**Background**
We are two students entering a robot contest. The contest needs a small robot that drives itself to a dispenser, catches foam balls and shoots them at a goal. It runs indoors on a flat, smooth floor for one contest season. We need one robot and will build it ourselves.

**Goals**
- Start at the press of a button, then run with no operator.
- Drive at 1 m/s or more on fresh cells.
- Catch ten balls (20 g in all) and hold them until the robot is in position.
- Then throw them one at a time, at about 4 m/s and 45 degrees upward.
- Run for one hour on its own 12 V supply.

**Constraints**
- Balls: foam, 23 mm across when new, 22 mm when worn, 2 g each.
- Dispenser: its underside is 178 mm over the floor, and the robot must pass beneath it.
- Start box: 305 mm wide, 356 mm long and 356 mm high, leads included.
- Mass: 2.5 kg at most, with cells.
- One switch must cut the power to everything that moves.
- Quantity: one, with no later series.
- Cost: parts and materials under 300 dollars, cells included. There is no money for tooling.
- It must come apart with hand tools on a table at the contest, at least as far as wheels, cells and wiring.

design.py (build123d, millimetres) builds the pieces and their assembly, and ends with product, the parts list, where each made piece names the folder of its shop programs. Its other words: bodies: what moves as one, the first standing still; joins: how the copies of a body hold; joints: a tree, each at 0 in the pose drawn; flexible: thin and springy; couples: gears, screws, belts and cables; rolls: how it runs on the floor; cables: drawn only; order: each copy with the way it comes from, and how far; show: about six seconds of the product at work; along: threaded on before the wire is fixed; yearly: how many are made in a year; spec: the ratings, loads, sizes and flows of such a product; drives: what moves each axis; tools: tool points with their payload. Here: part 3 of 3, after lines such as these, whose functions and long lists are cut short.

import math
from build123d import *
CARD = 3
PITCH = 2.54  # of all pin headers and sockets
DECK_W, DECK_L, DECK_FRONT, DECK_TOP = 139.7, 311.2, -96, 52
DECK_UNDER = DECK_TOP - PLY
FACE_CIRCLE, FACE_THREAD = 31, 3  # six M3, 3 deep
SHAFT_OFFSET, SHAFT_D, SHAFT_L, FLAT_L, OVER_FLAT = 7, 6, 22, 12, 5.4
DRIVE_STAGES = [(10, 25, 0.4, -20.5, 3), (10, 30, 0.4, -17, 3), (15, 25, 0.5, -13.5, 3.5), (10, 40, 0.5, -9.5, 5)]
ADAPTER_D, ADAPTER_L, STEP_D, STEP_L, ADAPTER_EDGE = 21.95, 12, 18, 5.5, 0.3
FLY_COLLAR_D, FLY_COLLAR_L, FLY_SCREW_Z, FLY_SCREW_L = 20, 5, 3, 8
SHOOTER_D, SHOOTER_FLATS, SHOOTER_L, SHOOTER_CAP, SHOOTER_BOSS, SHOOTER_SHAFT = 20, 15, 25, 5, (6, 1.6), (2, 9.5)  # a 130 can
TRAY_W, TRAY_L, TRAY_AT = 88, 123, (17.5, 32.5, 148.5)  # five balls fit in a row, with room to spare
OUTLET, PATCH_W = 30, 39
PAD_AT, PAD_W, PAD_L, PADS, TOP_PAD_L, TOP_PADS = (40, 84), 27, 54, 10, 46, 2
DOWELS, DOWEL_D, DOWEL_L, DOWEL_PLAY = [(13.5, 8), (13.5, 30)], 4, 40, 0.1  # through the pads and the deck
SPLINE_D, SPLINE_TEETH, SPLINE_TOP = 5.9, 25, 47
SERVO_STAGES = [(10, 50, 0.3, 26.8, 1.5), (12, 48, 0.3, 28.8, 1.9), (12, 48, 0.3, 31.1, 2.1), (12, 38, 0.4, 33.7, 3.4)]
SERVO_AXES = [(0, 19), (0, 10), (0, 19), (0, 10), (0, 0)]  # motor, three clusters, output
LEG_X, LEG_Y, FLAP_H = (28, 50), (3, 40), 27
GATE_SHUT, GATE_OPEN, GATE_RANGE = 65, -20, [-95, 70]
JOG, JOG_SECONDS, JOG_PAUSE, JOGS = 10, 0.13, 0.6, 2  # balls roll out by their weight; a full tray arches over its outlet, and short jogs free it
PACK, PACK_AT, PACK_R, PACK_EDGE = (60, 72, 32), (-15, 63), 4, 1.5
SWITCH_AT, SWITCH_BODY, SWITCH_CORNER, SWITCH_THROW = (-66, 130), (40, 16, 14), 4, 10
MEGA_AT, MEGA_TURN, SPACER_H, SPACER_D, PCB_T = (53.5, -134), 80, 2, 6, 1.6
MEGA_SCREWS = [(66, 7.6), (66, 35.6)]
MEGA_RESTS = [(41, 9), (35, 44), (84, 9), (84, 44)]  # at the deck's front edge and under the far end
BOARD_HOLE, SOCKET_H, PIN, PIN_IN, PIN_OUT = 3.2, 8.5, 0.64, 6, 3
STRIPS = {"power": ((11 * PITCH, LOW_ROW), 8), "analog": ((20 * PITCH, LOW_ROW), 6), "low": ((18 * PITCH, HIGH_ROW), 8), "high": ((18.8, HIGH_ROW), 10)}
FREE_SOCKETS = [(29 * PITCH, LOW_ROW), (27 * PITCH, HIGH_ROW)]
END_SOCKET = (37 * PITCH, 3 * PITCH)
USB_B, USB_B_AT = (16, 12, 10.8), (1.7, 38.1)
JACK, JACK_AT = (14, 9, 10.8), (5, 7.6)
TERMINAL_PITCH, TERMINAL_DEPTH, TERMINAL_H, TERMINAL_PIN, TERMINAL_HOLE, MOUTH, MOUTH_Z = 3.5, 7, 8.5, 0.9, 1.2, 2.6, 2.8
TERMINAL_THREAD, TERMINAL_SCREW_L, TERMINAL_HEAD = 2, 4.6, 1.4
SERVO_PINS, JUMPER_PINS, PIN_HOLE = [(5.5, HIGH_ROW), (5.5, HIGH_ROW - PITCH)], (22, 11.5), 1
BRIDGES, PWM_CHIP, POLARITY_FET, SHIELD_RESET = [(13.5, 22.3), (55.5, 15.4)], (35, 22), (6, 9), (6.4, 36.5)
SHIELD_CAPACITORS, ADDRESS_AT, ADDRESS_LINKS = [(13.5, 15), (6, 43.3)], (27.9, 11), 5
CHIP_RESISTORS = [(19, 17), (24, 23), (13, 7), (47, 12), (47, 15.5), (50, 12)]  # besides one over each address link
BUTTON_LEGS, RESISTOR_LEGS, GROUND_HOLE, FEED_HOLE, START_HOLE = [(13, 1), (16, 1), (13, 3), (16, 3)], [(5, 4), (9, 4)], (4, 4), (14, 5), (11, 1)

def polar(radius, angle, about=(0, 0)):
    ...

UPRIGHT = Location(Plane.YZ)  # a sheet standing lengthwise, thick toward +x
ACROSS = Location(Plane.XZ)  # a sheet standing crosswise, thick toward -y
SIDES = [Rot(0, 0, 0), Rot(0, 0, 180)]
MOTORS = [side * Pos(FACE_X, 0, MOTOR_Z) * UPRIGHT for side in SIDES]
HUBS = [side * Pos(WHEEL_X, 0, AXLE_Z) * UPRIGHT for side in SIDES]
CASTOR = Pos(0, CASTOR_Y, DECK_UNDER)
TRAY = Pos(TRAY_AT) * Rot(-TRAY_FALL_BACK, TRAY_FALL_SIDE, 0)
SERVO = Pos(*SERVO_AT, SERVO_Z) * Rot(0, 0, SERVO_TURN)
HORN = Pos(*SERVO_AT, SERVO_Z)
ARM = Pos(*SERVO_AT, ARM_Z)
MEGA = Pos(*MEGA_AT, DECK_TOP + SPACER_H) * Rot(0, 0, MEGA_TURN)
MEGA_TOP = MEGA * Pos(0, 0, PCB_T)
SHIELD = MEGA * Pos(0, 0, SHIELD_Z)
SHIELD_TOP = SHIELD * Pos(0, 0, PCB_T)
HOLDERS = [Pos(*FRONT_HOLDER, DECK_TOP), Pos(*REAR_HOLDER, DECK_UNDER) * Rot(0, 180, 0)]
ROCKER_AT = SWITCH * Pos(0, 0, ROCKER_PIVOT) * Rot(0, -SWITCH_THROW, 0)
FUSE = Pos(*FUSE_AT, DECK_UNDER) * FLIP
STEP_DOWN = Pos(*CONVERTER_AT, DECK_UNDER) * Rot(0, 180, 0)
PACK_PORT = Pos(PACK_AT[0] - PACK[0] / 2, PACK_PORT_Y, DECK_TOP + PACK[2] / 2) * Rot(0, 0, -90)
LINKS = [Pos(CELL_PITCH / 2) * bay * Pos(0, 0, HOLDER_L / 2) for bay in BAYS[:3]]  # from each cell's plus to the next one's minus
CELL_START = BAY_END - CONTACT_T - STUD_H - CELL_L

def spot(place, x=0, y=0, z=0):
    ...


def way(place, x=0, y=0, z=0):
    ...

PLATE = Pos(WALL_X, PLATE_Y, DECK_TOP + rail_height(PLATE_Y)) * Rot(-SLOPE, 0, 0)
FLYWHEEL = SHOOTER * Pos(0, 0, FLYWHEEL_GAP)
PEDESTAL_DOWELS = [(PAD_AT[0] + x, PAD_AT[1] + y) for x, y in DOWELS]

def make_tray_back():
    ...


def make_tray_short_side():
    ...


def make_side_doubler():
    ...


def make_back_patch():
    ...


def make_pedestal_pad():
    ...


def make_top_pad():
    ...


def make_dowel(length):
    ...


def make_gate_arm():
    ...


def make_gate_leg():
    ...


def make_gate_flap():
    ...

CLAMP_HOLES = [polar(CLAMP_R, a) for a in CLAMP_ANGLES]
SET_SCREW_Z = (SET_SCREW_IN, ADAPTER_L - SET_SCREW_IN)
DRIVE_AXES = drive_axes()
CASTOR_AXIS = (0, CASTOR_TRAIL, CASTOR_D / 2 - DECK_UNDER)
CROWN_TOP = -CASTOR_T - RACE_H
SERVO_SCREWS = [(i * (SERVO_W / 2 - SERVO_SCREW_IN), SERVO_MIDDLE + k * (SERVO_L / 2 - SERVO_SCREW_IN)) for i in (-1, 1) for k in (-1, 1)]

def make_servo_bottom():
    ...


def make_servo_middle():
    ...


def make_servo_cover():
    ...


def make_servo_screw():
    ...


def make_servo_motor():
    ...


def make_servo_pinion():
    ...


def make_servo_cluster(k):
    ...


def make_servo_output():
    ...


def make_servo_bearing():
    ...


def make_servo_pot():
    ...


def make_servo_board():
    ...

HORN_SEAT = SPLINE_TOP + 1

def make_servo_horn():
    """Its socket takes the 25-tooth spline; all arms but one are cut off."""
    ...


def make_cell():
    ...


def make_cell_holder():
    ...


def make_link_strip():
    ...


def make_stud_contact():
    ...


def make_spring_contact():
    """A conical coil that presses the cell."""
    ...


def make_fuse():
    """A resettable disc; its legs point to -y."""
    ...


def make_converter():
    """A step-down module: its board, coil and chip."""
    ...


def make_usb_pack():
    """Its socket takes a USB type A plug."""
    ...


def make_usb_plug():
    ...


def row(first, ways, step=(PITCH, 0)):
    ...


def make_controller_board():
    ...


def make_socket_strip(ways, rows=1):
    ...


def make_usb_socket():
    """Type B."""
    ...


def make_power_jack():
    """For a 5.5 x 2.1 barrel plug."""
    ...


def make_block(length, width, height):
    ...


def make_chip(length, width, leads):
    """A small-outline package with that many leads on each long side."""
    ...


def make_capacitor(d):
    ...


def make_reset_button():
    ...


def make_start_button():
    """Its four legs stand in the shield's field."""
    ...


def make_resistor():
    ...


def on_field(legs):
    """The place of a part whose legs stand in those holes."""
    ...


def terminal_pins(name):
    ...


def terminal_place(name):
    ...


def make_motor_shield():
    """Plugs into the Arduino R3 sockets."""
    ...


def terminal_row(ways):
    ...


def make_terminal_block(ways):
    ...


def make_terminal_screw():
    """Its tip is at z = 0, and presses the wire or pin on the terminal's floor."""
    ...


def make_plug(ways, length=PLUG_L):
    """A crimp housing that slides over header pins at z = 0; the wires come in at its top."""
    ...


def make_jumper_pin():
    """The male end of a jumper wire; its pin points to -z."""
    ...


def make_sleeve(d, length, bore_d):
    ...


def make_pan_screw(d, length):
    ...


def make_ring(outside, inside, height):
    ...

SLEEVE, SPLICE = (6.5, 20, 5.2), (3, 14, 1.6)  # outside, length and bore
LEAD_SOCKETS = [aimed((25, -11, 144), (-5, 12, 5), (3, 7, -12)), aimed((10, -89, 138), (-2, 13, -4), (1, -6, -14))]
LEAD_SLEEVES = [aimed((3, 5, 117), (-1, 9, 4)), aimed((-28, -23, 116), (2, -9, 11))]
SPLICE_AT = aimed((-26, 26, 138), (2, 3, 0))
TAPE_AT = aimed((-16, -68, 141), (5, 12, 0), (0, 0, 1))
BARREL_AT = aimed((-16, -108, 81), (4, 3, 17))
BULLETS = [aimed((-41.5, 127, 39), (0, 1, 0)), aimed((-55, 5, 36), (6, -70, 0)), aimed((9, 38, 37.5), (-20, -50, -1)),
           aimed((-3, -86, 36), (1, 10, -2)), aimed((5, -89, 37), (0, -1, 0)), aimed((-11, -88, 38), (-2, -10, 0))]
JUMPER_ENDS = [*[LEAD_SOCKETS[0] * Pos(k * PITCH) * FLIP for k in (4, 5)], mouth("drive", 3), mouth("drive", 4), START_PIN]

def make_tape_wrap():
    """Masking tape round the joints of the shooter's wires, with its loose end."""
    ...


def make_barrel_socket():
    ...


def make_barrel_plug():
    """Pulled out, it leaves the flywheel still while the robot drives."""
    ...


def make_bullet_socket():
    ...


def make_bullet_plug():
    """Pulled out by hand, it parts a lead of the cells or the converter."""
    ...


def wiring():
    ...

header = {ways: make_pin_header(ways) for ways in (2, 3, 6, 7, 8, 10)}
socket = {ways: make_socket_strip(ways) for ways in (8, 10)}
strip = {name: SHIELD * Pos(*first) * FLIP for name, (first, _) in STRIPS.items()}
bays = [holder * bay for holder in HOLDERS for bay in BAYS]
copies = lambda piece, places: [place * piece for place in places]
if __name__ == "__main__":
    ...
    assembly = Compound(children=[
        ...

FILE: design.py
        TRAY * Pos(CARD - TRAY_W, TRAY_L, CARD) * ACROSS * make_tray_back(),  # Tray back-1
        TRAY * Pos(-2 * CARD, CARD, CARD) * UPRIGHT * make_tray_short_side(),  # Tray short side-1
        TRAY * Pos(-CARD, CARD, CARD) * UPRIGHT * make_side_doubler(),  # Side doubler-1
        TRAY * Pos(-PATCH_W, TRAY_L + CARD) * ACROSS * make_back_patch(),  # Back patch-1

        *copies(make_pedestal_pad(), [Pos(*PAD_AT, DECK_TOP + k * CARD) for k in range(PADS)]),  # Pedestal pad
        *copies(make_top_pad(), [Pos(*PAD_AT, DECK_TOP + (PADS + k) * CARD) for k in range(TOP_PADS)]),  # Top pad
        *copies(make_dowel(DOWEL_L), [Pos(*at, DECK_UNDER) for at in PEDESTAL_DOWELS]),  # Pedestal dowel
        SERVO * make_servo_bottom(),  # Servo bottom-1
        SERVO * make_servo_middle(),  # Servo middle-1
        SERVO * make_servo_cover(),  # Servo cover-1
        *copies(make_servo_screw(), [SERVO * Pos(*at) for at in SERVO_SCREWS]),  # Servo screw
        SERVO * Pos(*SERVO_AXES[0]) * make_servo_motor(),  # Servo motor-1
        SERVO * Pos(*SERVO_AXES[0]) * make_servo_pinion(),  # Servo pinion-1
        SERVO * Pos(*SERVO_AXES[1]) * make_servo_cluster(0),  # Servo first gear-1
        SERVO * Pos(*SERVO_AXES[2]) * make_servo_cluster(1),  # Servo second gear-1
        SERVO * Pos(*SERVO_AXES[3]) * make_servo_cluster(2),  # Servo third gear-1
        SERVO * make_servo_output(),  # Servo output-1
        SERVO * make_servo_bearing(),  # Servo bearing-1
        SERVO * make_servo_pot(),  # Servo potentiometer-1
        SERVO * make_servo_board(),  # Servo board-1
        HORN * make_servo_horn(),  # Servo horn-1
        HORN * Pos(0, 0, HORN_SEAT) * make_pan_screw(3, 5),  # Horn screw-1
        ARM * make_gate_arm(),  # Gate arm-1
        ARM * Pos(LEG_X[0], LEG_Y[0], CARD) * make_gate_leg(),  # Gate leg-1
        ARM * Pos(LEG_X[0], LEG_Y[1] + CARD, CARD) * ACROSS * make_gate_flap(),  # Gate flap-1

        *copies(make_cell_holder(), HOLDERS),  # Cell holder
        *copies(make_stud_contact(), bays),  # Stud contact
        *copies(make_spring_contact(), bays),  # Spring contact
        *copies(make_link_strip(), [holder * link for holder in HOLDERS for link in LINKS]),  # Link strip
        *copies(make_cell(), [bay * Pos(0, 0, CELL_START) for bay in bays]),  # Cell
        FUSE * make_fuse(),  # Fuse-1
        STEP_DOWN * make_converter(),  # Servo converter-1
        Pos(*PACK_AT, DECK_TOP) * make_usb_pack(),  # USB pack-1
        PACK_PORT * make_usb_plug(),  # USB plug-1

        *copies(make_ring(SPACER_D, BOARD_HOLE, SPACER_H), [MEGA * Pos(*at, -SPACER_H) for at in MEGA_SCREWS + MEGA_RESTS]),  # Board spacer
        MEGA * make_controller_board(),  # Controller board-1
        *copies(socket[8], [MEGA_TOP * Pos(*at) for at in (STRIPS["power"][0], STRIPS["analog"][0], STRIPS["low"][0], *FREE_SOCKETS)]),  # Socket 8
        MEGA_TOP * Pos(*STRIPS["high"][0]) * socket[10],  # Socket 10-1
        MEGA_TOP * Pos(END_SOCKET[0] + PITCH, END_SOCKET[1]) * Rot(0, 0, 90) * make_socket_strip(18, 2),  # Socket 36-1
        MEGA_TOP * Pos(*USB_B_AT) * make_usb_socket(),  # USB socket-1
        MEGA_TOP * Pos(*JACK_AT) * make_power_jack(),  # Power jack-1
        MEGA_TOP * Pos(52, 27) * make_block(14, 14, 1.2),  # Processor-1
        MEGA_TOP * Pos(7, 18) * make_block(3.5, 6.5, 1.6),  # Regulator-1
        MEGA_TOP * Pos(20, 27) * make_block(11, 4.5, 3.5),  # Crystal-1
        *copies(make_capacitor(6.3), [MEGA_TOP * Pos(x, 8.5) for x in (17, 24)]),  # Capacitor
        MEGA_TOP * Pos(73.5, 28) * make_reset_button(),  # Reset button-1

        SHIELD * make_motor_shield(),  # Motor shield-1
        *copies(make_chip(8.2, 5.3, 12), [SHIELD_TOP * Pos(*at) for at in BRIDGES]),  # Bridge chip
        SHIELD_TOP * Pos(*PWM_CHIP) * make_chip(9.7, 4.4, 14),  # PWM chip-1
        SHIELD_TOP * Pos(*POLARITY_FET) * make_block(6.1, 6.6, 2.3),  # Polarity transistor-1
        *copies(make_capacitor(5), [SHIELD_TOP * Pos(*at) for at in SHIELD_CAPACITORS]),  # Shield capacitor
        *copies(make_block(2, 3.6, 0.3), [SHIELD_TOP * Pos(*at) for at in row(ADDRESS_AT, ADDRESS_LINKS)]),  # Address link
        *copies(make_block(1.3, 2, 0.6), [SHIELD_TOP * Pos(*at) for at in CHIP_RESISTORS + row((ADDRESS_AT[0], ADDRESS_AT[1] + 4), ADDRESS_LINKS)]),  # Chip resistor
        SHIELD_TOP * Pos(*SHIELD_RESET) * make_reset_button(),  # Shield reset-1
        on_field(BUTTON_LEGS) * make_start_button(),  # Start button-1
        on_field(RESISTOR_LEGS) * make_resistor(),  # Start resistor-1
        strip["power"] * header[7],  # Header 7-1
        strip["low"] * header[8],  # Header 8-1
        strip["analog"] * header[6],  # Header 6-1
        strip["high"] * header[10],  # Header 10-1
        *copies(header[3], [SHIELD_TOP * Pos(*at) for at in SERVO_PINS]),  # Servo header
        SHIELD_TOP * Pos(*JUMPER_PINS) * Rot(0, 0, 90) * header[2],  # Jumper header-1
        SHIELD_TOP * Pos(*JUMPER_PINS, PITCH) * Rot(0, 0, 90) * make_plug(2, 9),  # Supply jumper-1
        *copies(make_terminal_block(5), [terminal_place("drive"), terminal_place("spare")]),  # Motor terminal
        terminal_place("supply") * make_terminal_block(2),  # Supply terminal-1
        *copies(make_terminal_screw(), [SHIELD_TOP * Pos(*at, MOUTH_Z + PIN / 2) for name in ("drive", "spare") for at in terminal_pins(name)]),  # Motor terminal screw
        *copies(make_terminal_screw(), [SHIELD_TOP * Pos(*at, MOUTH_Z + PIN / 2) for at in terminal_pins("supply")]),  # Supply terminal screw
        SHIELD_TOP * Pos(*SERVO_PINS[0], PITCH) * make_plug(3),  # Servo plug-1
        *copies(make_plug(6), LEAD_SOCKETS),  # Lead socket
        *copies(make_jumper_pin(), JUMPER_ENDS),  # Jumper pin
        *copies(make_sleeve(*SLEEVE), LEAD_SLEEVES),  # Lead sleeve
        SPLICE_AT * make_sleeve(*SPLICE),  # Splice sleeve-1
        BARREL_AT * make_barrel_socket(),  # Barrel socket-1
        BARREL_AT * make_barrel_plug(),  # Barrel plug-1
        *copies(make_bullet_socket(), BULLETS),  # Bullet socket
        *copies(make_bullet_plug(), BULLETS),  # Bullet plug
        TAPE_AT * make_tape_wrap(),  # Tape wrap-1
    ])


GEAR_MOTOR = "gear motor 37 mm, 12 V, 200 rpm, 1.2 N m stall, 50:1 spur gearbox, encoder 64 counts"
SCOOTER_WHEEL = "scooter wheel 144 x 29, polyurethane, 608 seats"
SWIVEL_CASTOR = "swivel castor, two-hole top plate 42 x 24, 32 x 13 rubber wheel, 15 kg"
SHOOTER_MOTOR = "small brushed DC motor 130, 12 V, 13000 rpm"
HOBBY_SERVO = "hobby servo standard 60 g, digital, 180 deg, 2 N m stall, 5 to 7.4 V, metal gearbox"
CELL_HOLDER = "battery holder 4 x AA, 58 x 62 x 15, leads, 6 V"
ROCKER_SWITCH = "in-line rocker switch, on-off, 6 A at 24 V DC"
MOTOR_SHIELD = "motor driver module Adafruit Motor Shield V2, 4.5 to 13.5 V, four bridges of 1.2 A, 3 A peak"
CONTROLLER = "microcontroller module Arduino Mega 2560 R3, 5 V"


def made(name, material, finish, **more):
    return {name: {"folder": name.lower().replace(" ", "_"), "material": material, "finish": finish, **more}}


def unit(bought, *parts):
    """The parts of one bought unit: name, material, finish and grams of each."""
    return {name: {"bought": bought, "material": material, "finish": finish, "grams": grams, **(more[0] if more else {})} for name, material, finish, grams, *more in parts}


def tapped(d, pitch, start, end):
    return {"male": False, "d": d, "pitch": pitch, "from": list(start), "to": list(end)}


def pin_strip(name, ways):
    return unit(f"break-away pin strip, {ways} ways at 2.54 mm, 3 A", (name, "brass pins in pbt", "black plastic", round(0.07 * ways, 2)))


def terminal_block(name, ways):
    holes = [tapped(TERMINAL_THREAD, 0.4, (*at, TERMINAL_H - 3), (*at, MOUTH_Z)) for at in terminal_row(ways)]
    thread = {**tapped(TERMINAL_THREAD, 0.4, (0, 0, 0), (0, 0, TERMINAL_SCREW_L - TERMINAL_HEAD)), "male": True}
    return unit(f"terminal block, {ways} poles, pcb 3.5 mm, 125 V, 6 A", (name, "pa6", "#1673d9 plastic", round(0.45 * ways, 1), {"threads": holes}), (f"{name} screw", "steel", "nickel", 0.1, {"threads": [thread]}))


def some(name, *numbers):
    return [f"{name}-{n}" for n in numbers]


def every(name, count):
    return some(name, *range(1, count + 1))


def put(names, direction, travel=40):
    return {"put": [names] if isinstance(names, str) else list(names), "from": list(direction), "travel": travel}


def hinge(name, place, on="chassis", **more):
    return {"name": name, "type": "hinge", "on": on, "moves": name, "at": spot(place), "axis": way(place, z=1), **more}


def gear_train(prefix, output, stages, gears):
    """Each shaft of a gearbox follows the next, back from the output; gears are their copies from the motor on."""
    names = [f"{prefix} {shaft}" for shaft in GEAR_SHAFTS] + [output]
    return [{"follows": names[k], "drive": names[k + 1], "ratio": -stages[k][1] / stages[k][0], "between": gears[k : k + 2]} for k in (3, 2, 1, 0)]

UP, DOWN, FORWARD, BACK, OUTWARD, INWARD = (0, 0, 1), (0, 0, -1), (0, -1, 0), (0, 1, 0), (1, 0, 0), (-1, 0, 0)
HANDS = {"left": 1, "right": 2}
GEAR_SHAFTS = ["rotor", "first gear", "second gear", "third gear"]
DRIVE_GEARS = ["Motor rotor", "First cluster", "Second cluster", "Third cluster", "Output shaft"]
SERVO_GEARS = ["Servo pinion-1", "Servo first gear-1", "Servo second gear-1", "Servo third gear-1", "Servo output-1"]
SERVO_COPIES = [*SERVO_GEARS, *every("Servo screw", 4), *[f"Servo {part}-1" for part in ("bottom", "middle", "cover", "motor", "bearing", "potentiometer", "board")]]
CONTROLLER_COPIES = [*every("Socket 8", 5), *every("Capacitor", 2), *[f"{part}-1" for part in ("Controller board", "Socket 10", "Socket 36", "USB socket", "Power jack", "Processor", "Regulator", "Crystal", "Reset button")]]
SHIELD_COPIES = [*every("Bridge chip", 2), *every("Shield capacitor", 2), *every("Address link", ADDRESS_LINKS), *every("Chip resistor", len(CHIP_RESISTORS) + ADDRESS_LINKS), *[f"{part}-1" for part in ("Motor shield", "PWM chip", "Polarity transistor", "Shield reset")]]
# the power strip's header stops short of Vin, so that the controller can't feed the main rail through the supply jumper
PLUG_IN_HEADERS = {"Header 7-1": "Socket 8-1", "Header 6-1": "Socket 8-2", "Header 8-1": "Socket 8-3", "Header 10-1": "Socket 10-1"}
SHIELD_PARTS = [*every("Servo header", 2), "Jumper header-1", *every("Motor terminal", 2), "Supply terminal-1", "Start button-1", "Start resistor-1"]
TERMINAL_SCREWS = every("Motor terminal screw", 10) + every("Supply terminal screw", 2)
WALL = ["Inner layer-1", "Middle layer-1", "Middle layer-2", "Outer layer-1"]
ADHESIVE = {"End filler-1": "Middle layer-1", "Foot bead-1": "Outer layer-1", "Servo pad-1": "Outer layer-1"}
FLYWHEEL_STEP = -720
UNDER_DECK = ["Fuse-1", "Servo converter-1"]
PEDESTAL = every("Pedestal pad", PADS) + every("Top pad", TOP_PADS)
TRAY_WALLS = ["Tray front-1", "Tray long side-1", "Tray back-1", "Tray short side-1", "Side doubler-1"]
PLYWOOD, BROWN_CARD = "#c9a26f wood", "#b48e68 card"


def share(name, n, each):
    """The n-th group of that many copies."""
    return some(name, *range((n - 1) * each + 1, n * each + 1))


def drive_steps(hand, n):
    out = way(MOTORS[n - 1], z=1)
    motor = [f"{part}-{n}" for part in (*DRIVE_GEARS, "Gearbox housing", "Gearbox base", "Output bush", "Motor can", "Brush plate", "Encoder disc", "Encoder board", "Encoder cap")]
    nuts = share("Nut M3", n, 4)
    return [
        {"group": f"{hand} drive", "steps": [{"put": motor + share("Cover screw", n, 3) + share("Field magnet", n, 2)}, put(f"Motor bracket-{n}", out), put(share("Washer M3", n + 3, 4), out, 10), put(share("Face screw", n, 4), out, 15)]},
        put(f"@{hand} drive", UP, 60), put(nuts[::2], FORWARD, 20), put(nuts[1::2], BACK, 20), put(share("Washer M3", n, 4), DOWN, 10), put(share("Foot screw", n, 4), DOWN, 25),
    ]


def wheel_steps(n):
    out = way(MOTORS[n - 1], z=1)
    return [put(f"Wheel adapter-{n}", out), put(share("Set screw", n, 2), UP, 20), put([f"Wheel core-{n}", f"Tyre-{n}"], out), put(f"Clamp washer-{n}", out), put(share("Clamp screw", n, 3), out)]


def holder_steps(n):
    out = way(HOLDERS[n - 1], z=1)
    return [put([f"Cell holder-{n}", *share("Stud contact", n, 4), *share("Spring contact", n, 4), *share("Link strip", n, 3)], out), put(share("Cell", n, 4), out, 25)]


def jog(start):
    strokes = [(-JOG, 0.5, JOG_SECONDS), (0, 1, JOG_SECONDS), (0, 3, JOG_PAUSE)]
    return [{"move": {"roll": roll, "flywheel": (start + steps) * FLYWHEEL_STEP}, "seconds": seconds} for roll, steps, seconds in strokes]


product = {
    "name": "Two-wheeled ball-shooting contest robot",
    "yearly": 1,  # a one-off, built for one contest
    "pieces": {
        **{k: v for name in ("Deck", "Inner layer", "Middle layer", "Outer layer", "Side wall", "Shooter plate", "Motor tab", "Outlet ramp", "Ball guide", "Ball chute") for k, v in made(name, "plywood", PLYWOOD).items()},
        **{k: v for name in ("Tray floor", "Tray front", "Tray long side", "Tray back", "Tray short side", "Side doubler", "Back patch", "Tray post", "Side post", "Pedestal pad", "Top pad", "Gate arm", "Gate leg", "Gate flap", "Chute fence") for k, v in made(name, "card", BROWN_CARD).items()},
        **made("Brace", "acrylic", "clear"),
        **made("Flywheel hub", "aluminium 6061-T6", "aluminium", threads=[tapped(3, 0.5, (0, side * SHOOTER_SHAFT[0] / 2, FLY_SCREW_Z), (0, side * FLY_COLLAR_D / 2, FLY_SCREW_Z)) for side in (-1, 1)]),
        **unit("stamped L-bracket for 37D gear motors, 2 thick", ("Motor bracket", "aluminium 5052-H32", "aluminium", 16)),
        **unit("scooter wheel adapter for 608 seats, 6 mm shaft", ("Wheel adapter", "aluminium 6061-T6", "aluminium", 8.5,
               {"threads": [*[tapped(3, 0.5, (*at, 0), (*at, ADAPTER_L)) for at in CLAMP_HOLES], *[tapped(4, 0.7, (0, SHAFT_D / 2, z), (0, ADAPTER_D / 2, z)) for z in SET_SCREW_Z]]})),
        **unit("three-hole clamp washer 21.9 x 3, sold with the wheel adapter", ("Clamp washer", "aluminium 6061-T6", "aluminium", 2.6)),
        **unit(GEAR_MOTOR,
               ("Gearbox housing", "steel", "zinc steel", 36, {"threads": [tapped(3, 0.5, (*polar(FACE_CIRCLE / 2, a), 0), (*polar(FACE_CIRCLE / 2, a), -FACE_THREAD)) for a in range(0, 360, 60)]}),
               ("Gearbox base", "zinc", "zinc steel", 20), ("Cover screw", "steel", "zinc steel", 0.3), ("Output bush", "sintered bronze", "bronze", 1.6), ("Output shaft", "steel", "steel", 18),
               ("First cluster", "steel", "blackened steel", 2.2), ("Second cluster", "steel", "blackened steel", 4), ("Third cluster", "steel", "blackened steel", 4),
               ("Motor can", "steel", "#b9c3c9 paint", 40), ("Field magnet", "ferrite", "dark grey plastic", 12), ("Brush plate", "pa6", "black plastic", 3), ("Motor rotor", "steel and copper", "copper", 44),
               ("Encoder disc", "ferrite", "dark grey plastic", 2), ("Encoder board", "FR4", "green plastic", 2.5), ("Encoder cap", "abs", "black plastic", 2.5)),
        **unit(SCOOTER_WHEEL, ("Wheel core", "PP", "black plastic", 88), ("Tyre", "polyurethane", "#15171c plastic", 162)),
        **unit(SWIVEL_CASTOR, ("Castor plate", "zinc steel", "zinc steel", 17), ("Castor fork", "zinc steel", "zinc steel", 16), ("Castor wheel", "rubber", "black rubber", 12)),
        **unit(SHOOTER_MOTOR, ("Shooter motor", "steel", "zinc steel", 17), ("Shooter shaft", "steel", "steel", 0.8)),
        **unit("model tyre 25 x 8, bore 18", ("Flywheel tyre", "rubber NR", "black rubber", 2)),
        **unit(HOBBY_SERVO,
               ("Servo bottom", "pa6", "black plastic", 2.6), ("Servo middle", "aluminium", "#b01e32 paint", 12), ("Servo cover", "pa6", "black plastic", 6), ("Servo screw", "steel", "blackened steel", 0.5),
               ("Servo motor", "steel", "zinc steel", 18), ("Servo pinion", "brass", "brass", 0.4), ("Servo first gear", "brass", "brass", 2), ("Servo second gear", "steel", "steel", 2.4), ("Servo third gear", "steel", "steel", 3.2),
               ("Servo output", "steel", "steel", 7, {"threads": [tapped(3, 0.5, (0, 0, SPLINE_TOP), (0, 0, SPLINE_TOP - 6))]}),
               ("Servo bearing", "steel", "steel", 1), ("Servo potentiometer", "pa6", "black plastic", 1), ("Servo board", "FR4", "green plastic", 1.5), ("Servo horn", "pa6", "black plastic", 1)),
        **unit(CELL_HOLDER, ("Cell holder", "abs", "black plastic", 14), ("Stud contact", "nickel-plated steel", "nickel", 0.2), ("Link strip", "nickel-plated steel", "nickel", 0.1), ("Spring contact", "spring steel, nickel plated", "nickel", 0.3, {"flexible": True})),
        "Cell": {"bought": "CELL AA", "finish": "black plastic", "grams": 23},
        **unit("resettable fuse, radial, holds 2.5 A, 30 V", ("Fuse", "epoxy", "yellow plastic", 0.6)),
        **unit("step-down converter module, 7 to 28 V in, 6 V 3 A out", ("Servo converter", "FR4", "green plastic", 2)),
        **unit(ROCKER_SWITCH, ("Main switch", "pa6", "black plastic", 7), ("Switch rocker", "pa6", "black plastic", 0.7)),
        **unit("beech dowel 4 x 40", ("Pedestal dowel", "beech", "beech", 0.35)),
        **unit("beech dowel 4 x 25", ("Wall dowel", "beech", "beech", 0.2)),
        **unit("grey epoxy putty", ("End filler", "epoxy", "#7f8a96 plastic", 0.9)),
        **unit("grey epoxy adhesive", ("Foot bead", "epoxy", "#7f8a96 plastic", 0.5)),
        **unit("white hot-melt adhesive pad", ("Servo pad", "EVA", "#e8e2d4 plastic", 2)),
        **unit("USB power bank 5 V 2 A, 7800 mAh, with protection and thermistor", ("USB pack", "pc", "black plastic", 175)),
        **unit("USB type A plug, angled, on its lead", ("USB plug", "pvc", "black plastic", 4)),
        **unit(CONTROLLER,
               ("Controller board", "FR4", "#14294a plastic", 19), ("Socket 8", "pbt", "black plastic", 0.8), ("Socket 10", "pbt", "black plastic", 1), ("Socket 36", "pbt", "black plastic", 3.4),
               ("USB socket", "steel", "nickel", 3.5), ("Power jack", "pbt", "black plastic", 1.5), ("Processor", "epoxy", "black plastic", 0.6), ("Regulator", "epoxy", "black plastic", 0.1),
               ("Crystal", "steel", "nickel", 0.5), ("Capacitor", "aluminium", "aluminium", 0.4), ("Reset button", "steel", "nickel", 0.2)),
        **unit(MOTOR_SHIELD,
               ("Motor shield", "FR4", "#1f6fb5 plastic", 11), ("Bridge chip", "epoxy", "black plastic", 0.15), ("PWM chip", "epoxy", "black plastic", 0.15), ("Polarity transistor", "epoxy", "black plastic", 0.3),
               ("Shield capacitor", "aluminium", "aluminium", 0.4), ("Address link", "copper", "brass", 0.01), ("Chip resistor", "alumina", "nickel", 0.01), ("Shield reset", "steel", "nickel", 0.2)),
        **unit("tactile push button 6 x 6, 12 V, 50 mA", ("Start button", "pa6", "black plastic", 0.3)),
        **unit("resistor 10 k, 0.25 W, axial", ("Start resistor", "alumina", "#c9b48a paint", 0.1)),
        **{k: v for ways in (6, 7, 8, 10) for k, v in pin_strip(f"Header {ways}", ways).items()},
        **pin_strip("Servo header", 3),
        **pin_strip("Jumper header", 2),
        **terminal_block("Motor terminal", 5),
        **terminal_block("Supply terminal", 2),
        **unit("jumper link, 2.54 mm pitch, 3 A", ("Supply jumper", "pbt", "black plastic", 0.2)),
        **unit("servo lead plug, 3 ways, 2.54 mm pitch, 3 A", ("Servo plug", "pbt", "black plastic", 0.4)),
        **unit("motor lead socket, 6 ways, 2.54 mm pitch, 3 A", ("Lead socket", "pbt", "black plastic", 0.8)),
        **unit("jumper wire plug, 1 pin, 3 A", ("Jumper pin", "pbt", "black plastic", 0.15)),
        **unit("heat-shrink cable sleeve 6.5 x 20", ("Lead sleeve", "polyolefin", "black rubber", 0.2)),
        **unit("heat-shrink cable sleeve 3 x 14", ("Splice sleeve", "polyolefin", "black rubber", 0.1)),
        **unit("in-line barrel socket 5.5 x 2.1, 3 A", ("Barrel socket", "pvc", "black plastic", 2)),
        **unit("in-line barrel plug 5.5 x 2.1, 3 A", ("Barrel plug", "pvc", "black plastic", 2)),
        **unit("in-line bullet socket 2 mm, sleeved, 10 A", ("Bullet socket", "brass", "black plastic", 0.5)),
        **unit("in-line bullet plug 2 mm, sleeved, 10 A", ("Bullet plug", "brass", "black plastic", 0.5)),
        **unit("masking tape, wrapped round the cable", ("Tape wrap", "paper", "#2f8fe6 plastic", 0.5)),
        **unit("round spacer M3 x 2, bore 3.2, outside 6, nylon", ("Board spacer", "nylon", "white plastic", 0.05)),
        # the face screws go 2.5 into the gearbox, which takes 3 at most
        # screws in tapped holes go in with thread locker; the clamp screws get 0.35 N m, which holds 5 N m and puts 16 MPa on the wheel's seats
        **{name: {"bought": size, "finish": "zinc steel"} for name, size in {
            "Foot screw": "ISO7045 M3x18", "Brace screw": "ISO7045 M3x16", "Board screw": "ISO7045 M3x14", "Face screw": "ISO7045 M3x5", "Clamp screw": "ISO7045 M3x20", "Horn screw": "ISO7045 M3x5",
            "Castor screw": "ISO7045 M4x14", "Set screw": "ISO4026 M4x6", "Flywheel screw": "ISO4026 M3x8", "Washer M3": "ISO7089 M3", "Washer M4": "ISO7089 M4", "Nut M3": "ISO10511 M3", "Nut M4": "ISO10511 M4"}.items()},
    },
    "bodies": {
        "chassis": ["Deck-1"],
        **{f"{hand} wheel": [*[f"{part}-{n}" for part in ("Output shaft", "Wheel adapter", "Wheel core", "Tyre", "Clamp washer")], *share("Set screw", n, 2), *share("Clamp screw", n, 3)] for hand, n in HANDS.items()},
        **{f"{hand} {shaft}": [f"{gear}-{n}"] + [f"Encoder disc-{n}"] * (shaft == "rotor") for hand, n in HANDS.items() for shaft, gear in zip(GEAR_SHAFTS, DRIVE_GEARS)},
        "gate": ["Servo output-1", "Servo horn-1", "Horn screw-1", "Gate arm-1", "Gate leg-1", "Gate flap-1"],
        "main switch": ["Switch rocker-1"],
        **{f"servo {shaft}": [gear] for shaft, gear in zip(GEAR_SHAFTS, SERVO_GEARS)},
        "flywheel": ["Shooter shaft-1", "Flywheel hub-1", "Flywheel tyre-1", *every("Flywheel screw", 2)],
        "tail swivel": ["Castor fork-1"],
        "tail wheel": ["Castor wheel-1"],
    },
    "joins": [
        *[[a, b, "glue"] for stack in (WALL, ["Chute fence-1", "Ball chute-1", "Inner layer-1"], ["Deck-1", *PEDESTAL, "Servo bottom-1"], ["Shooter plate-1", "Motor tab-1", "Shooter motor-1"], ["Servo horn-1", "Gate arm-1", "Gate leg-1", "Gate flap-1"]) for a, b in zip(stack, stack[1:])],
        *[[name, "Deck-1", "glue"] for name in (*WALL, "Ball chute-1", "Side wall-1", "Tray post-1", "Side post-1", "USB pack-1", *every("Cell holder", 2), *UNDER_DECK, "Main switch-1", *every("Pedestal dowel", 2), *some("Board spacer", 3, 4, 5, 6))],
        *[[name, on, "glue"] for name, on in ADHESIVE.items()],
        *[[name, "Inner layer-1", "glue"] for name in every("Wall dowel", 3)],
        *[["Outlet ramp-1", name, "glue"] for name in WALL],
        *[["Ball guide-1", name, "glue"] for name in ("Motor tab-1", "Inner layer-1")],
        *[[name, "Tray floor-1", "glue"] for name in (*TRAY_WALLS, "Tray post-1", "Side post-1", "Side wall-1")],
        *[[a, b, "glue"] for a, b in (("Tray front-1", "Tray long side-1"), ("Tray long side-1", "Tray back-1"), ("Tray front-1", "Tray short side-1"), ("Tray short side-1", "Side doubler-1"), ("Tray back-1", "Back patch-1"), ("Side post-1", "Inner layer-1"))],
        ["Motor tab-1", "Inner layer-1", "glue"], ["Servo pad-1", "Servo middle-1", "glue"], ["Flywheel tyre-1", "Flywheel hub-1", "glue"],
        *[[cell, f"Cell holder-{n}", "snap"] for n in (1, 2) for cell in share("Cell", n, 4)],
        *[[name, "Motor shield-1", "solder"] for name in (*PLUG_IN_HEADERS, *SHIELD_PARTS)],
        # plugs are held by their sprung contacts, and pull out by hand
        *[[pins, socket, "press"] for pins, socket in (*PLUG_IN_HEADERS.items(), ("Servo header-1", "Servo plug-1"), ("Jumper header-1", "Supply jumper-1"), ("USB plug-1", "USB pack-1"), ("Barrel plug-1", "Barrel socket-1"), *zip(every("Bullet plug", len(BULLETS)), every("Bullet socket", len(BULLETS))), ("Jumper pin-1", "Lead socket-1"), ("Jumper pin-2", "Lead socket-1"), ("Jumper pin-5", "Socket 36-1"))],
    ],
    "joints": [
        *[hinge(f"{hand} wheel", HUBS[n - 1]) for hand, n in HANDS.items()],
        hinge("gate", ARM, range=GATE_RANGE),  # of the servo's 180 degrees, what the wall and the tray leave free
        hinge("flywheel", FLYWHEEL),
        hinge("main switch", ROCKER_AT * Rot(-90, 0, 0), range=[0, 2 * SWITCH_THROW], holds_by=["Switch rocker-1", "Main switch-1"]),
        hinge("tail swivel", CASTOR * Pos(0, 0, CROWN_TOP)),
        hinge("tail wheel", CASTOR * Pos(CASTOR_AXIS) * UPRIGHT, on="tail swivel"),
        *[hinge(f"{hand} {shaft}", MOTORS[n - 1] * Pos(*at, stage[3])) for hand, n in HANDS.items() for shaft, at, stage in zip(GEAR_SHAFTS, DRIVE_AXES, DRIVE_STAGES)],
        *[hinge(f"servo {shaft}", SERVO * Pos(*at, stage[3])) for shaft, at, stage in zip(GEAR_SHAFTS, SERVO_AXES, SERVO_STAGES)],
    ],
    "couples": [
        *[couple for hand, n in HANDS.items() for couple in gear_train(hand, f"{hand} wheel", DRIVE_STAGES, [f"{gear}-{n}" for gear in DRIVE_GEARS])],
        *gear_train("servo", "gate", SERVO_STAGES, SERVO_GEARS),
    ],
    "drives": [
        # A wheel gives 0.23 N m at its bridge's 1.2 A, and 0.45 stalled, where the cells' own 1.6 ohm hold the current to 2 A. The mass centre lies behind the axle
        # and holds the tail down; the controller ramps the speed at 2.5 m/s2 at most, which asks half of that moment.
        *[{"joint": f"{hand} wheel", "by": [f"Gearbox housing-{n}", f"Output shaft-{n}"], "rated": 0.23, "peak": 0.45, "speed": 1200} for hand, n in HANDS.items()],
        {"joint": "gate", "by": ["Servo middle-1", "Servo output-1"], "rated": 0.5, "peak": 1.96, "speed": 375},
        {"joint": "flywheel", "by": ["Shooter motor-1", "Shooter shaft-1"], "rated": 0.0015, "peak": 0.008, "speed": 78000},
    ],
    "tools": [{"on": "Tray floor-1", "at": spot(TRAY, -TRAY_W / 2, TRAY_L / 2, CARD), "payload_kg": 0.02}],
    "rolls": {"along": [0, -1, 0], "wheels": [["left wheel", "Tyre-1"], ["right wheel", "Tyre-2"], ["tail wheel", "Castor wheel-1"]]},
    # Rails: main, 8 AA cells in two holders, 12 V, through a 2.5 A resettable fuse and the main switch; about 1.2 A running, 4 A for a moment with both wheels stalled;
    #        servo, 6 V, 3 A, from the step-down converter on the main rail to the shield's pad for a servo supply, whose link to 5 V is cut;
    #        logic, 5 V, 0.1 A, from the USB pack alone; it shares only ground with the main rail, as the shield has no Vin pin.
    # Left motor: shield output M1, white and orange jumpers, six-wire lead. Right motor: output M2, blue and purple jumpers, six-wire lead.
    # Each output is half a TB6612: 1.2 A steady, 2 A in pulses, 3.2 A peak, with a thermal cut-out.
    # Encoders: wired as far as the leads' sockets; the controller doesn't read them.
    # Servo: header on pin 9, three-wire lead; 2 A at each start and when it stalls.
    # Start button: on the shield's field; one side to 5 V, the other by the black jumper to pin 36 and through 10 k to ground.
    # Shooter motor: straight on the main rail, without a driver, 0.9 A at start and 0.15 A running; red and purple wires, poled so that the tyre runs tailward at the wall.
    # Stop: the main switch cuts wheels, servo and flywheel. There is no brake.
    # Fuse, main switch and converter lie under the deck
    "cables": wiring(),
    "order": [
        {"put": ["Deck-1"]},
        put(["Castor plate-1", "Castor fork-1", "Castor wheel-1"], DOWN), put(every("Castor screw", 2), DOWN, 20), put(every("Washer M4", 2), UP, 15), put(every("Nut M4", 2), UP, 15),
        put("Brace-1", UP), put(every("Brace screw", 2), UP, 25), put(some("Washer M3", 9, 10), DOWN, 15), put(some("Nut M3", 9, 10), DOWN, 15),
        *[step for hand, n in HANDS.items() for step in drive_steps(hand, n)],
        put(every("Board spacer", 6), UP, 10), put(CONTROLLER_COPIES, UP), put(every("Board screw", 2), UP, 25), put(some("Washer M3", 11, 12), DOWN, 15), put(some("Nut M3", 11, 12), DOWN, 15),
        {"group": "shield", "steps": [{"put": SHIELD_COPIES}, *[put(name, DOWN, 15) for name in PLUG_IN_HEADERS], *[put(name, UP, 15) for name in (*SHIELD_PARTS, "Supply jumper-1")]]},
        put("@shield", UP),
        *[step for n in (1, 2) for step in holder_steps(n)], put(UNDER_DECK, DOWN, 15), put(["Main switch-1", "Switch rocker-1"], DOWN, 20),
        *[put(name, UP, 110) for name in (*WALL, "Tray post-1", "Side post-1")],
        put(every("Wall dowel", 3), INWARD, 20), put("Ball chute-1", INWARD, 30),
        {"group": "shooter", "steps": [
            {"put": ["Shooter motor-1", "Shooter shaft-1"]}, {"group": "flywheel", "steps": [{"put": ["Flywheel hub-1"]}, put("Flywheel tyre-1", way(FLYWHEEL, z=1), 15)]},
            put("@flywheel", way(FLYWHEEL, z=1), 20), *[put(f"Flywheel screw-{n}", way(FLYWHEEL * side, y=1), 15) for n, side in enumerate(SIDES, 1)],
            {"group": "mount", "steps": [{"put": ["Motor tab-1"]}, put("Shooter plate-1", way(PLATE, z=1), 20), put("Ball guide-1", way(PLATE, y=-1), 25)]}, put("@mount", way(PLATE, y=1), 40)]},
        put("@shooter", INWARD, 70), put("Chute fence-1", INWARD, 35),
        {"group": "pack", "steps": [{"put": ["USB pack-1"]}, put("USB plug-1", INWARD, 20)]}, put("@pack", UP, 110),
        put("Side wall-1", UP, 110),
        put("End filler-1", FORWARD, 5), put("Foot bead-1", OUTWARD, 12),
        put(every("Pedestal dowel", 2), UP, 20), *[put(name, UP, 45) for name in PEDESTAL],
        put("Outlet ramp-1", OUTWARD, 25), put("Servo pad-1", OUTWARD, 12), put(SERVO_COPIES, UP), put("Servo horn-1", UP, 15), put("Horn screw-1", UP, 15), put("Gate arm-1", UP, 15), put("Gate leg-1", UP, 15), put("Gate flap-1", BACK, 15),
        {"group": "tray", "steps": [{"put": ["Tray floor-1"]}, *[put(name, way(TRAY, z=1), 30) for name in TRAY_WALLS], put("Back patch-1", way(TRAY, y=1), 15)]},
        put("@tray", UP),
        *[step for n in HANDS.values() for step in wheel_steps(n)],
        put("Servo plug-1", UP, 20), put(every("Lead socket", 2), UP), *[put(f"Jumper pin-{n}", way(end, z=1), 15) for n, end in enumerate(JUMPER_ENDS, 1)], put(TERMINAL_SCREWS, UP, 8),
        put([*every("Lead sleeve", 2), "Splice sleeve-1", "Barrel socket-1", "Tape wrap-1"], UP),  # these are threaded on, soldered to or wound round their wires
        put("Barrel plug-1", way(BARREL_AT, z=1), 15),
        put(every("Bullet socket", len(BULLETS)), DOWN), *[put(f"Bullet plug-{n}", way(place, z=1), 10) for n, place in enumerate(BULLETS, 1)],
    ],
    "show": [
        {"move": {"main switch": 2 * SWITCH_THROW}, "seconds": 0.2},
        {"move": {"gate": GATE_SHUT, "flywheel": FLYWHEEL_STEP}, "seconds": 0.4},
        {"move": {"roll": 300, "flywheel": 5 * FLYWHEEL_STEP}, "seconds": 1.1},
        {"move": {"roll": 0, "flywheel": 9 * FLYWHEEL_STEP}, "seconds": 1.1},
        {"move": {"gate": GATE_OPEN, "flywheel": 10 * FLYWHEEL_STEP}, "seconds": 0.3},
        {"move": {"flywheel": 13 * FLYWHEEL_STEP}, "seconds": 0.8},
        *[step for k in range(JOGS) for step in jog(13 + 3 * k)],
        {"move": {"gate": GATE_SHUT, "flywheel": (14 + 3 * JOGS) * FLYWHEEL_STEP}, "seconds": 0.4},
    ],
    "spec": {"grams": 2150, "volts": 12, "run_hours": 1},
}
